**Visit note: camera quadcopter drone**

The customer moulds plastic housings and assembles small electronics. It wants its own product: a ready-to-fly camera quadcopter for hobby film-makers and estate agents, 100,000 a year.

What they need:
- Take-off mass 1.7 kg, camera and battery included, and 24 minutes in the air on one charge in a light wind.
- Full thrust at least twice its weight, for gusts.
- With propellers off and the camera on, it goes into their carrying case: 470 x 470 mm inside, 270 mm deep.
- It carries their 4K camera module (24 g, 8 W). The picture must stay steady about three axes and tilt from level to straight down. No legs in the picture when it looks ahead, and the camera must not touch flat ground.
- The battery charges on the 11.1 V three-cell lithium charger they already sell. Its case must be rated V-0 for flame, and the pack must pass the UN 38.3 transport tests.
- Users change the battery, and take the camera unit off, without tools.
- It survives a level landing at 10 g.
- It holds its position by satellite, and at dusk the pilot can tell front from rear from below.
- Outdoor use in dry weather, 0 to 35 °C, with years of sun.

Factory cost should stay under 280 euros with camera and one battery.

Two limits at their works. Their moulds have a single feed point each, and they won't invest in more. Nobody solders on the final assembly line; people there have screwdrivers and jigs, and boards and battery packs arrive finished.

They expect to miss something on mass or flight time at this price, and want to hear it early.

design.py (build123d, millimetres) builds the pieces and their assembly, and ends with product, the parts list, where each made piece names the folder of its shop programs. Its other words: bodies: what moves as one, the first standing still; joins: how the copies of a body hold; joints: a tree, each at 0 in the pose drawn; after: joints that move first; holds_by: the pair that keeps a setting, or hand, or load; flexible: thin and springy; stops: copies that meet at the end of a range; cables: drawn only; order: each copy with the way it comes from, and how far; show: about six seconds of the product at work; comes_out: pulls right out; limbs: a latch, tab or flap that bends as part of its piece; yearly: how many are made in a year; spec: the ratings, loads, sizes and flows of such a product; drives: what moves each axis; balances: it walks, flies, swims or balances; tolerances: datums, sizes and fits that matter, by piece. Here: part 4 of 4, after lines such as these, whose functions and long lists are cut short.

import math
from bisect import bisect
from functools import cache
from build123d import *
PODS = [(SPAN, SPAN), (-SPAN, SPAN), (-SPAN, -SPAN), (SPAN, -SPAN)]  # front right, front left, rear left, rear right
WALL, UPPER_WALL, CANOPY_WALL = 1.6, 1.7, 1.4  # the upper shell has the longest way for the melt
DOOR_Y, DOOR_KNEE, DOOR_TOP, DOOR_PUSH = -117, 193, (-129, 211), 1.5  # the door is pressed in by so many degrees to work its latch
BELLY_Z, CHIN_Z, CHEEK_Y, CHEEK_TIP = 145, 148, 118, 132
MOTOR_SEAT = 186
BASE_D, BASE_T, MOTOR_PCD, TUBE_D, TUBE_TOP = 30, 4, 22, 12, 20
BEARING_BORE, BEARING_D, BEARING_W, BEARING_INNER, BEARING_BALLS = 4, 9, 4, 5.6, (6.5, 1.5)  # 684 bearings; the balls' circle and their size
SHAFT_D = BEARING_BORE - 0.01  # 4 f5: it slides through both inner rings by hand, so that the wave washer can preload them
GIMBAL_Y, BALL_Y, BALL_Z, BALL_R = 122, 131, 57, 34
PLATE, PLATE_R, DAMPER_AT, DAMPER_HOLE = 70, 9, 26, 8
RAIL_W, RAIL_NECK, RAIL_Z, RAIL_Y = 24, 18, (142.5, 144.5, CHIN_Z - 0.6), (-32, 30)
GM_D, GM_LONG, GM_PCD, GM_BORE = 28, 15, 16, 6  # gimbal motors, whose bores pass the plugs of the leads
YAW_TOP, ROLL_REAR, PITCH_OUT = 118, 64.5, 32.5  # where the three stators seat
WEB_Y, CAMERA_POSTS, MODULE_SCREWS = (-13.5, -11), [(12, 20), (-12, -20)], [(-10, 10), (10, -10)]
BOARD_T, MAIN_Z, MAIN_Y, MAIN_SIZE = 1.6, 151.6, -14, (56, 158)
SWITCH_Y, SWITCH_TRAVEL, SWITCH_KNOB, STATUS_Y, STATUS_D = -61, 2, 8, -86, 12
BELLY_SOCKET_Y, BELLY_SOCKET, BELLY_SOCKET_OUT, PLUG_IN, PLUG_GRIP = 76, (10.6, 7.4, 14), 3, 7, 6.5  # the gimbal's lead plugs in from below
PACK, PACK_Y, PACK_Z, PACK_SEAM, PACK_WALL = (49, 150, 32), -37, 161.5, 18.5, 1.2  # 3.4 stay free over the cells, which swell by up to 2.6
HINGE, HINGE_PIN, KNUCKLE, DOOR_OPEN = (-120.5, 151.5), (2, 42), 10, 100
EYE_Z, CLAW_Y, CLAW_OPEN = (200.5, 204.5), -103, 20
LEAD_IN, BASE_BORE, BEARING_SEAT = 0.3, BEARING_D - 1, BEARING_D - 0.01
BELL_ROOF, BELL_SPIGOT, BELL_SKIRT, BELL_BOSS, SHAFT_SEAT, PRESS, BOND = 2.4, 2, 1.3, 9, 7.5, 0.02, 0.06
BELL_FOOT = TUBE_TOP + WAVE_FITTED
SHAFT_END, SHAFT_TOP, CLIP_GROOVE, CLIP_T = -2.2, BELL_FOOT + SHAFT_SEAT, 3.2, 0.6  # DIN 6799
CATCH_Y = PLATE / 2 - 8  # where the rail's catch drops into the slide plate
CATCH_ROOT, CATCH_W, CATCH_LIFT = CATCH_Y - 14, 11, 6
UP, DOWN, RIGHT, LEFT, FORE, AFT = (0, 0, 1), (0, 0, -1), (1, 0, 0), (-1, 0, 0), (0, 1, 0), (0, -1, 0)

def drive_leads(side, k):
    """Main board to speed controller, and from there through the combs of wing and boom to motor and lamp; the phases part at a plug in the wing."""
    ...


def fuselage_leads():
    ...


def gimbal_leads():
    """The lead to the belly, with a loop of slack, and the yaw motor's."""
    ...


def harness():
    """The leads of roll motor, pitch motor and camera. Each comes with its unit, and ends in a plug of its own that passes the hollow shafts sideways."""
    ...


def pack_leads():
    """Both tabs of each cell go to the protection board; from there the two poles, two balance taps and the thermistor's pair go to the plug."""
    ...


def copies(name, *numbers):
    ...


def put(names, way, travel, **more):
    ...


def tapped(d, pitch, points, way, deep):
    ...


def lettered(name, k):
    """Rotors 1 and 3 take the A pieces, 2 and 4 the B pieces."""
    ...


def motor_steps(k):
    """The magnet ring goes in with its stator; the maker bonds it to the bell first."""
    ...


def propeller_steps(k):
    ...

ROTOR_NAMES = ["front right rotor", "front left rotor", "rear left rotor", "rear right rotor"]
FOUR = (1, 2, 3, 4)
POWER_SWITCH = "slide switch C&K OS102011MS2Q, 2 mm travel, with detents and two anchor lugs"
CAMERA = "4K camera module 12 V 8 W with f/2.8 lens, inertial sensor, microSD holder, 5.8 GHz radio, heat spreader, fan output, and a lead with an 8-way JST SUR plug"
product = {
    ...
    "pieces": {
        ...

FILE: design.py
        "Camera fan": {"bought": "fan 25 x 25 x 6, 5 V 0.4 W", "material": "PBT-GF30", "finish": "black plastic", "grams": 4},
        "Heat pad": {"bought": "thermal pad 14 x 14 x 1, 3 W/mK, adhesive on one side", "material": "silicone", "finish": "grey rubber", "grams": 0.5},
        "Camera module": {"bought": CAMERA, "material": "aluminium", "finish": "black paint", "grams": 24, "threads": tapped(2, 0.4, [(x, WEB_Y[1], z) for x, z in MODULE_SCREWS], FORE, 4.5)},
        "Lens glass": {"bought": "coated front lens 13 mm", "material": "glass", "finish": "#2f6f8f plastic", "grams": 0.4},
        "Battery cell": {"bought": "lithium polymer pouch cell 3.7 V 5.4 Ah 20 Wh, 20 C", "material": "aluminium", "finish": "aluminium", "grams": 108},
        "Protection board": {"bought": "3S lithium protection board for flight packs, 90 A, with short-circuit fuse, thermistor, and a cut-off in the charging path only",
                             "material": "FR4", "finish": "green paint", "grams": 6},
        "Battery plug": {"bought": "battery connector 90 A with charging, balance and thermistor contacts, female", "material": "PA6", "finish": "black plastic", "grams": 5},
        "Battery socket": {"bought": "battery connector 90 A, male, with flange, and 12 AWG leads with a 4 mm bullet plug and socket", "material": "PA6", "finish": "#d8b020 plastic", "grams": 10},
        "Satellite receiver": {"bought": "GPS receiver module 5 V with 25 mm ceramic patch antenna", "material": "FR4", "finish": "#c9b99a plastic", "grams": 16},
        "Radio receiver": {"bought": "2.4 GHz radio receiver module 5 V, ten channels, with printed antenna", "material": "FR4", "finish": "green paint", "grams": 5},
        "Power switch": {"bought": POWER_SWITCH, "material": "steel", "finish": "steel", "grams": 0.6},
        "Power switch knob": {"bought": POWER_SWITCH, "material": "PA6", "finish": "black plastic", "grams": 0.1},
        **{f"{name} screw": {"bought": "TAPPING 2.2x6.5", "finish": "blackened steel"} for name in ("Shell", "Board", "Cradle", "Socket", "Bridge", "Latch", "Dome", "Fork")},
        **{f"{name} screw": {"bought": "TAPPING 2.2x9.5", "finish": "blackened steel"} for name in ("Boom", "Canopy", "Leg", "Rail", "Cover", "Camera")},
        "Compass screw": {"bought": "TAPPING 2.2x6.5", "material": "brass", "finish": "brass"},  # not magnetic
        "Motor screw, nylon patch": {"bought": "ISO7380 M3x6"}, "Gimbal screw, nylon patch": {"bought": "ISO7045 M2x5"},  # liquid thread lock would crack the plastics
        "Pitch screw, nylon patch": {"bought": "ISO7045 M2x4"}, "Module screw, nylon patch": {"bought": "ISO7045 M2x16"},
    },
    "bodies": {
        "frame": ["Lower shell-1"],
        **{name: [*(lettered(piece, k) for piece in ("Motor bell", "Propeller", "Hub nut")), f"Motor magnet ring-{k}", f"Motor shaft-{k}", f"Shaft clip-{k}", f"Wave washer-{k}",
                  *copies("Bearing inner ring", 2 * k - 1, 2 * k)] for k, name in zip(FOUR, ROTOR_NAMES)},
        "gimbal mount": ["Slide plate-1", *copies("Damper", *FOUR), *copies("Guard pin", 1, 2), *copies("Guard washer", 1, 2), "Ribbed plate-1", "Gimbal board-1", "Gimbal cover-1",
                         *copies("Cover screw"), "Gimbal stator-1", *copies("Gimbal screw, nylon patch", 1, 2, 3)],
        "gimbal plug": ["Gimbal plug-1"],
        "yaw arm": ["Gimbal rotor-1", "Yaw arm-1", "Roll cap-1", "Gimbal stator-2", *copies("Gimbal screw, nylon patch", *range(4, 10))],
        "fork": ["Gimbal rotor-2", "Roll yoke-1", *copies("Roll arm", 1, 2), *copies("Cheek cap", 1, 2), "Gimbal stator-3", "Pivot outer ring-1", *copies("Gimbal screw, nylon patch", 10, 11, 12),
                 "Counterweight-1", *copies("Fork screw"), *copies("Pitch screw, nylon patch")],
        "camera": ["Gimbal rotor-3", "Camera frame-1", "Camera module-1", "Lens glass-1", "Camera front-1", "Camera rear-1", "Pivot pin-1", "Pivot inner ring-1",
                   "Heat pad-1", "Heat sink-1", "Camera fan-1",
                   *copies("Gimbal screw, nylon patch", 13, 14, 15), *copies("Camera screw"), *copies("Module screw, nylon patch")],
        "door": ["Battery door-1", "Hinge pin-1"],
        "claw": ["Door latch claw-1"],
        "battery": ["Battery base-1", "Battery lid-1", *copies("Battery cell", 1, 2, 3), "Cell pad-1", "Protection board-1", "Battery plug-1"],
        "switch": ["Power switch knob-1", "Switch cover-1"],
    },
    "joins": [
        *[join for k in FOUR for join in (
            [f"Motor stator-{k}", f"Motor base-{k}", "glue"], [f"Motor magnet ring-{k}", lettered("Motor bell", k), "glue"], [f"Motor shaft-{k}", lettered("Motor bell", k), "press"],
            [lettered("Hub nut", k), lettered("Propeller", k), "press"], [f"Shaft clip-{k}", f"Motor shaft-{k}", "snap"],
            [f"Skid pad-{k}", "Right leg-1" if k < 3 else "Left leg-1", "glue"], [f"Damper-{k}", "Slide plate-1", "snap"], [f"Damper-{k}", "Ribbed plate-1", "snap"],
            [f"Phase plug-{k}", "Lower shell-1", "glue"], [f"Sensor pad-{k}", "Main board-1", "glue"], [f"Sensor pad-{k}", "Sensor weight-1", "glue"])],
        *[[f"Bearing outer ring-{n}", f"Motor base-{(n + 1) // 2}", "press"] for n in range(1, 9)],
        ["Hinge pin-1", "Battery door-1", "press"], ["Status lens-1", "Lower shell-1", "glue"], ["Power switch-1", "Main board-1", "solder"], ["Switch cover-1", "Power switch knob-1", "press"],
        ["Shield-1", "Cradle bridge-1", "glue"], ["Satellite receiver-1", "Shield-1", "glue"], ["Battery lid-1", "Battery base-1", "weld"],
        ["Battery cell-1", "Battery base-1", "glue"], ["Battery cell-2", "Battery cell-1", "glue"], ["Battery cell-3", "Battery cell-2", "glue"], ["Cell pad-1", "Battery cell-2", "glue"],
        ["Protection board-1", "Battery cell-2", "glue"],  # taped to the cells and soldered to their tabs
        ["Sensor board-1", "Sensor weight-1", "glue"], ["Barometer foam-1", "Sensor weight-1", "glue"], ["Heat pad-1", "Heat sink-1", "glue"], ["Counterweight-1", "Roll arm-2", "glue"],
        *[join for k, damper in ((1, 1), (2, 4)) for join in ([f"Guard pin-{k}", f"Damper-{damper}", "press"], [f"Guard washer-{k}", f"Guard pin-{k}", "snap"])],
        ["Roll cap-1", "Yaw arm-1", "glue"], ["Cheek cap-1", "Roll arm-1", "glue"], ["Cheek cap-2", "Roll arm-2", "glue"],  # adhesive film, which peels off over the screws
        ["Pivot outer ring-1", "Roll arm-2", "glue"],  # sets with the camera in place, in line with the pitch motor
        ["Pivot pin-1", "Camera frame-1", "press"], ["Belly socket-1", "Lower shell-1", "snap"],
        ["Lens glass-1", "Camera module-1", "glue"],  # comes fitted to the module
    ],
    "joints": [
        *[{"name": name, "type": "hinge", "on": "frame", "moves": name, "at": [*pod, MOTOR_SEAT + TUBE_TOP / 2], "axis": UP} for name, pod in zip(ROTOR_NAMES, PODS)],
        {"name": "gimbal mount", "type": "slide", "on": "frame", "moves": "gimbal mount", "at": [0, GIMBAL_Y, RAIL_Z[0]], "axis": FORE, "range": [0, PLATE], "comes_out": True,
         "after": {"gimbal plug": PLUG_IN + 5, "rail catch": CATCH_LIFT}, "holds_by": ["Gimbal rail-1", "Slide plate-1"]},
        {"name": "gimbal plug", "type": "slide", "on": "gimbal mount", "moves": "gimbal plug", "at": [0, BELLY_SOCKET_Y, CHIN_Z], "axis": DOWN, "range": [0, PLUG_IN + 5], "comes_out": True,
         "holds_by": ["Belly socket-1", "Gimbal plug-1"]},
        {"name": "gimbal yaw", "type": "hinge", "on": "gimbal mount", "moves": "yaw arm", "at": [0, GIMBAL_Y, YAW_TOP - GM_LONG / 2], "axis": UP, "range": [-30, 30]},
        {"name": "gimbal roll", "type": "hinge", "on": "yaw arm", "moves": "fork", "at": [0, ROLL_REAR + GM_LONG / 2, BALL_Z], "axis": FORE, "range": [-40, 40]},
        {"name": "gimbal pitch", "type": "hinge", "on": "fork", "moves": "camera", "at": [0, BALL_Y, BALL_Z], "axis": RIGHT, "range": [-90, 30]},
        {"name": "door latch", "type": "hinge", "on": "frame", "moves": "claw", "at": [0, CLAW_Y, sum(EYE_Z) / 2], "axis": UP, "range": [0, CLAW_OPEN], "holds_by": ["Door latch-1", "Door latch claw-1"]},
        {"name": "door", "type": "hinge", "on": "frame", "moves": "door", "at": [0, *HINGE], "axis": RIGHT, "range": [-DOOR_PUSH, DOOR_OPEN], "after": {"door latch": CLAW_OPEN},
         "holds_by": ["Door latch claw-1", "Battery door-1"]},
        {"name": "battery", "type": "slide", "on": "frame", "moves": "battery", "at": [0, PACK_Y, PACK_Z], "axis": AFT, "range": [0, PACK[1] + 10], "comes_out": True,
         "after": {"door latch": CLAW_OPEN, "door": DOOR_OPEN}},
        {"name": "power switch", "type": "slide", "on": "frame", "moves": "switch", "at": [0, SWITCH_Y, MAIN_Z - 2.1], "axis": AFT, "range": [0, SWITCH_TRAVEL],
         "holds_by": ["Power switch-1", "Power switch knob-1"]},
    ],
    "stops": [{"joint": "door", "at": DOOR_OPEN, "between": ["Battery door-1", "Battery cradle-1"]}, {"joint": "battery", "at": 0, "between": ["Battery plug-1", "Battery socket-1"]},
              {"joint": "door", "at": -DOOR_PUSH, "between": ["Battery door-1", "Door latch-1"]}, {"joint": "gimbal mount", "at": 0, "between": ["Slide plate-1", "Gimbal rail-1"]},
              *[{"joint": "power switch", "at": at, "between": ["Switch cover-1", "Lower shell-1"]} for at in (0, SWITCH_TRAVEL)]],
    "limbs": [{"name": "rail catch", "of": "Gimbal rail-1", "box": [[-CATCH_W, CATCH_ROOT + 0.1, RAIL_Z[0] - 2], [CATCH_W, CATCH_Y + 14, RAIL_Z[1] + 1]], "at": [0, GIMBAL_Y + CATCH_ROOT, RAIL_Z[0] + 0.8],
               "axis": RIGHT, "range": [0, CATCH_LIFT]}],
    "drives": [
        *[{"joint": name, "by": [f"Motor stator-{k}", f"Motor magnet ring-{k}"], "rated": 0.12, "peak": 0.24, "speed": 36000, "brake": False} for k, name in zip(FOUR, ROTOR_NAMES)],
        *[{"joint": f"gimbal {axis}", "by": [f"Gimbal stator-{k}", f"Gimbal rotor-{k}"], "rated": 0.025, "peak": 0.045, "speed": 120, "brake": False}
          for k, axis in zip(FOUR, ("yaw", "roll", "pitch"))],
    ],
    # Rails: the pack, 11.1 V (12.6 full), 17 A in a hover and 66 A with all rotors at their current limit, comes through its protection board (90 A; nothing but a short circuit
    #   opens it in flight), the socket and two plug-in 12 AWG leads to six P-channel transistors on the main board (70 A), which the belly switch works: it is the stop that cuts
    #   all drives. The flight controller measures the pack, and lands before it is empty. Buck converters give 5 V 2 A on the main board and 3.3 V 0.25 A on the gimbal's;
    #   linear regulators 3.3 V 0.25 A from the 5 V, and 3.3 V 20 mA on each speed controller.
    # Rotor motors (no brake, position from the back EMF): one speed controller each, which measures its current on a shunt and limits it to 16 A; fed by an XT30 plug and 18 AWG,
    #   pulses by a signal lead; three 20 AWG phases with a keyed plug in the wing. Air comes in round the motors, passes booms and wings, and leaves by the vents over the speed controllers.
    # Lamps (11.1 V 60 mA, 0.2 A resettable fuse): switched on each speed controller, a pair through wing and boom.
    # Satellite and radio receiver (5 V), compass and sensor board (3.3 V): a plug and lead each from the main board.
    # Gimbal (11.1 V, 2 A fuse): a lead from the socket in the belly to its board, which has a three-phase driver (0.4 A), an angle input and a socket for each motor;
    #   the camera (0.75 A on two contacts a pole) has a socket too, and feeds its fan.
    "cables": [*(cable for side in (1, -1) for k in (0, 1) for cable in drive_leads(side, k)), *fuselage_leads(), *gimbal_leads(), *harness(), *pack_leads()],
    "order": [
        {"put": ["Lower shell-1"]}, put("Status lens-1", UP, 20), put("Belly socket-1", DOWN, 20),
        *[step for k in FOUR for step in motor_steps(k)], put(copies("Motor screw, nylon patch"), DOWN, 25),
        {"group": "sensor", "steps": [{"put": ["Sensor weight-1"]}, put("Sensor board-1", UP, 10), put(["Barometer foam-1", *copies("Sensor pad", *FOUR)], DOWN, 10)]},
        {"group": "main board", "steps": [{"put": ["Main board-1"]}, put(["Power switch-1", "Power switch knob-1"], DOWN, 10), put("Switch cover-1", DOWN, 10), put("@sensor", UP, 15)]},
        put("@main board", UP, 60), put([*copies("Speed controller", *FOUR), "Compass board-1", "Radio receiver-1"], UP, 60),
        put(copies("Board screw") + copies("Compass screw"), UP, 60), put(copies("Phase plug", *FOUR), UP, 30),
        {"group": "cradle", "steps": [
            {"put": ["Battery cradle-1"]}, put("Cradle bridge-1", UP, 20), put(copies("Bridge screw"), UP, 20),
            put(["Door latch-1", "Door latch claw-1"], UP, 20), put(copies("Latch screw"), UP, 20), put("Shield-1", UP, 20), put("Satellite receiver-1", UP, 20)]},
        put("@cradle", UP, 70), put(copies("Cradle screw"), UP, 60), put("Battery socket-1", UP, 50), put(copies("Socket screw"), UP, 50),
        {"group": "top", "steps": [{"put": ["Upper shell-1"]}, put("Canopy-1", UP, 70), put(copies("Canopy screw"), DOWN, 50)]},
        put("@top", UP, 80), put(copies("Shell screw") + copies("Boom screw"), DOWN, 55),
        put([*copies("Front lamp board", 1, 2), *copies("Rear lamp board", 1, 2)], DOWN, 20), put(copies("Lamp dome", *FOUR), DOWN, 20), put(copies("Dome screw"), DOWN, 20),
        put(["Right leg-1", "Left leg-1", "Gimbal rail-1"], DOWN, 20), put(copies("Leg screw") + copies("Rail screw"), DOWN, 20), put(copies("Skid pad", *FOUR), DOWN, 15),
        {"group": "camera", "steps": [
            {"put": ["Camera frame-1"]}, put("Pivot pin-1", LEFT, 20), put(["Gimbal stator-3", "Gimbal rotor-3"], RIGHT, 20), put(copies("Gimbal screw, nylon patch", 13, 14, 15), LEFT, 60),
            put("Camera module-1", FORE, 40), put("Lens glass-1", FORE, 10), put("Heat pad-1", AFT, 10), put("Heat sink-1", AFT, 15), put("Camera fan-1", AFT, 15),
            put(copies("Module screw, nylon patch"), AFT, 25), put("Camera front-1", FORE, 55), put("Camera rear-1", AFT, 40), put(copies("Camera screw"), AFT, 25)]},
        {"group": "left arm", "steps": [{"put": ["Roll arm-2"]}, put(["Pivot outer ring-1", "Pivot inner ring-1"], RIGHT, 15), put("Counterweight-1", RIGHT, 15)]},
        {"group": "gimbal", "steps": [
            {"put": ["Ribbed plate-1"]}, put(["Gimbal stator-1", "Gimbal rotor-1"], DOWN, 25), put(copies("Gimbal screw, nylon patch", 1, 2, 3), UP, 20),
            put("Yaw arm-1", DOWN, 20), put(copies("Gimbal screw, nylon patch", 4, 5, 6), DOWN, 15),
            put(["Gimbal stator-2", "Gimbal rotor-2"], FORE, 20), put(copies("Gimbal screw, nylon patch", 7, 8, 9), AFT, 20), put("Roll cap-1", AFT, 10),
            put("Roll yoke-1", FORE, 20), put(copies("Gimbal screw, nylon patch", 10, 11, 12), FORE, 20),
            put("@camera", FORE, 80), put("Roll arm-1", RIGHT, 20), put("@left arm", LEFT, 20), put(copies("Pitch screw, nylon patch") + copies("Fork screw", 1, 2), RIGHT, 15),
            put(copies("Fork screw", 3, 4), LEFT, 15), put("Cheek cap-1", RIGHT, 10), put("Cheek cap-2", LEFT, 10),
            put("Gimbal board-1", UP, 15), put("Gimbal cover-1", UP, 15), put(copies("Cover screw"), UP, 15), put(copies("Damper", *FOUR), UP, 20), put("Slide plate-1", UP, 20),
            put(copies("Guard pin", 1, 2), UP, 30), put(copies("Guard washer", 1, 2), DOWN, 10)]},
        put("@gimbal", FORE, 90), put("Gimbal plug-1", DOWN, 15),
        {"group": "battery", "steps": [{"put": ["Battery base-1"]}, *[put(f"Battery cell-{k}", UP, 30) for k in (1, 2, 3)],
                                       put(["Cell pad-1", "Protection board-1", "Battery plug-1"], UP, 30), put("Battery lid-1", UP, 30)]},
        put("@battery", AFT, 170), put("Battery door-1", AFT, 40, aside={"Door latch claw-1": [2.4, 0, 0]}), put("Hinge pin-1", RIGHT, 60),
        *[step for k in FOUR for step in propeller_steps(k)],
    ],
    "show": [
        {"move": {**{name: 1080 * (-1) ** k for k, name in enumerate(ROTOR_NAMES)}, "gimbal pitch": -90}, "seconds": 2, "steady": True},
        {"move": {**{name: 2160 * (-1) ** k for k, name in enumerate(ROTOR_NAMES)}, "gimbal pitch": -20, "gimbal yaw": 30, "gimbal roll": 25}, "seconds": 1.5, "steady": True},
        {"move": {**{name: 3240 * (-1) ** k for k, name in enumerate(ROTOR_NAMES)}, "gimbal pitch": 10, "gimbal yaw": -30, "gimbal roll": -25}, "seconds": 1.5, "steady": True},
        {"move": {**{name: 3960 * (-1) ** k for k, name in enumerate(ROTOR_NAMES)}, "gimbal pitch": 0, "gimbal yaw": 0, "gimbal roll": 0}, "seconds": 1, "steady": True},
    ],
    "tolerances": {
        **{f"Motor bell {letter}": {"features": [{"at": [0, 0, BELL_FOOT + SHAFT_SEAT / 2], "d": SHAFT_D - PRESS, "size": "JS6"}, {"at": [1, 0, SHAFT_TOP], "place": 0.04}]} for letter in "AB"},
        "Motor shaft": {"features": [{"at": [SHAFT_D / 2, 0, TUBE_TOP / 2], "size": "h5"}, {"at": [SHAFT_D / 2 - 0.2, 0, -CLIP_T - 0.1], "place": 0.08}]},
        "Motor base": {"features": [*({"at": [0, 0, z], "d": BEARING_SEAT, "size": "JS6"} for z in (BEARING_W / 2, TUBE_TOP - BEARING_W / 2)),
                                    *({"at": [BASE_BORE / 2 + 0.25, 0, z], "place": 0.04} for z in (BEARING_W, TUBE_TOP - BEARING_W))]},
    },
    "spec": {"grams": 1700, "volts": 11.1, "watts": 190, "run_hours": 0.4, "size": [None, None, 240],
             "loads": [{"on": "Motor base-1", "newtons": 11, "way": UP}, {"on": "Lower shell-1", "newtons": 180, "way": DOWN, "at": [0, 0, BELLY_Z + WALL]}]},  # full thrust; a landing at 10 g
}
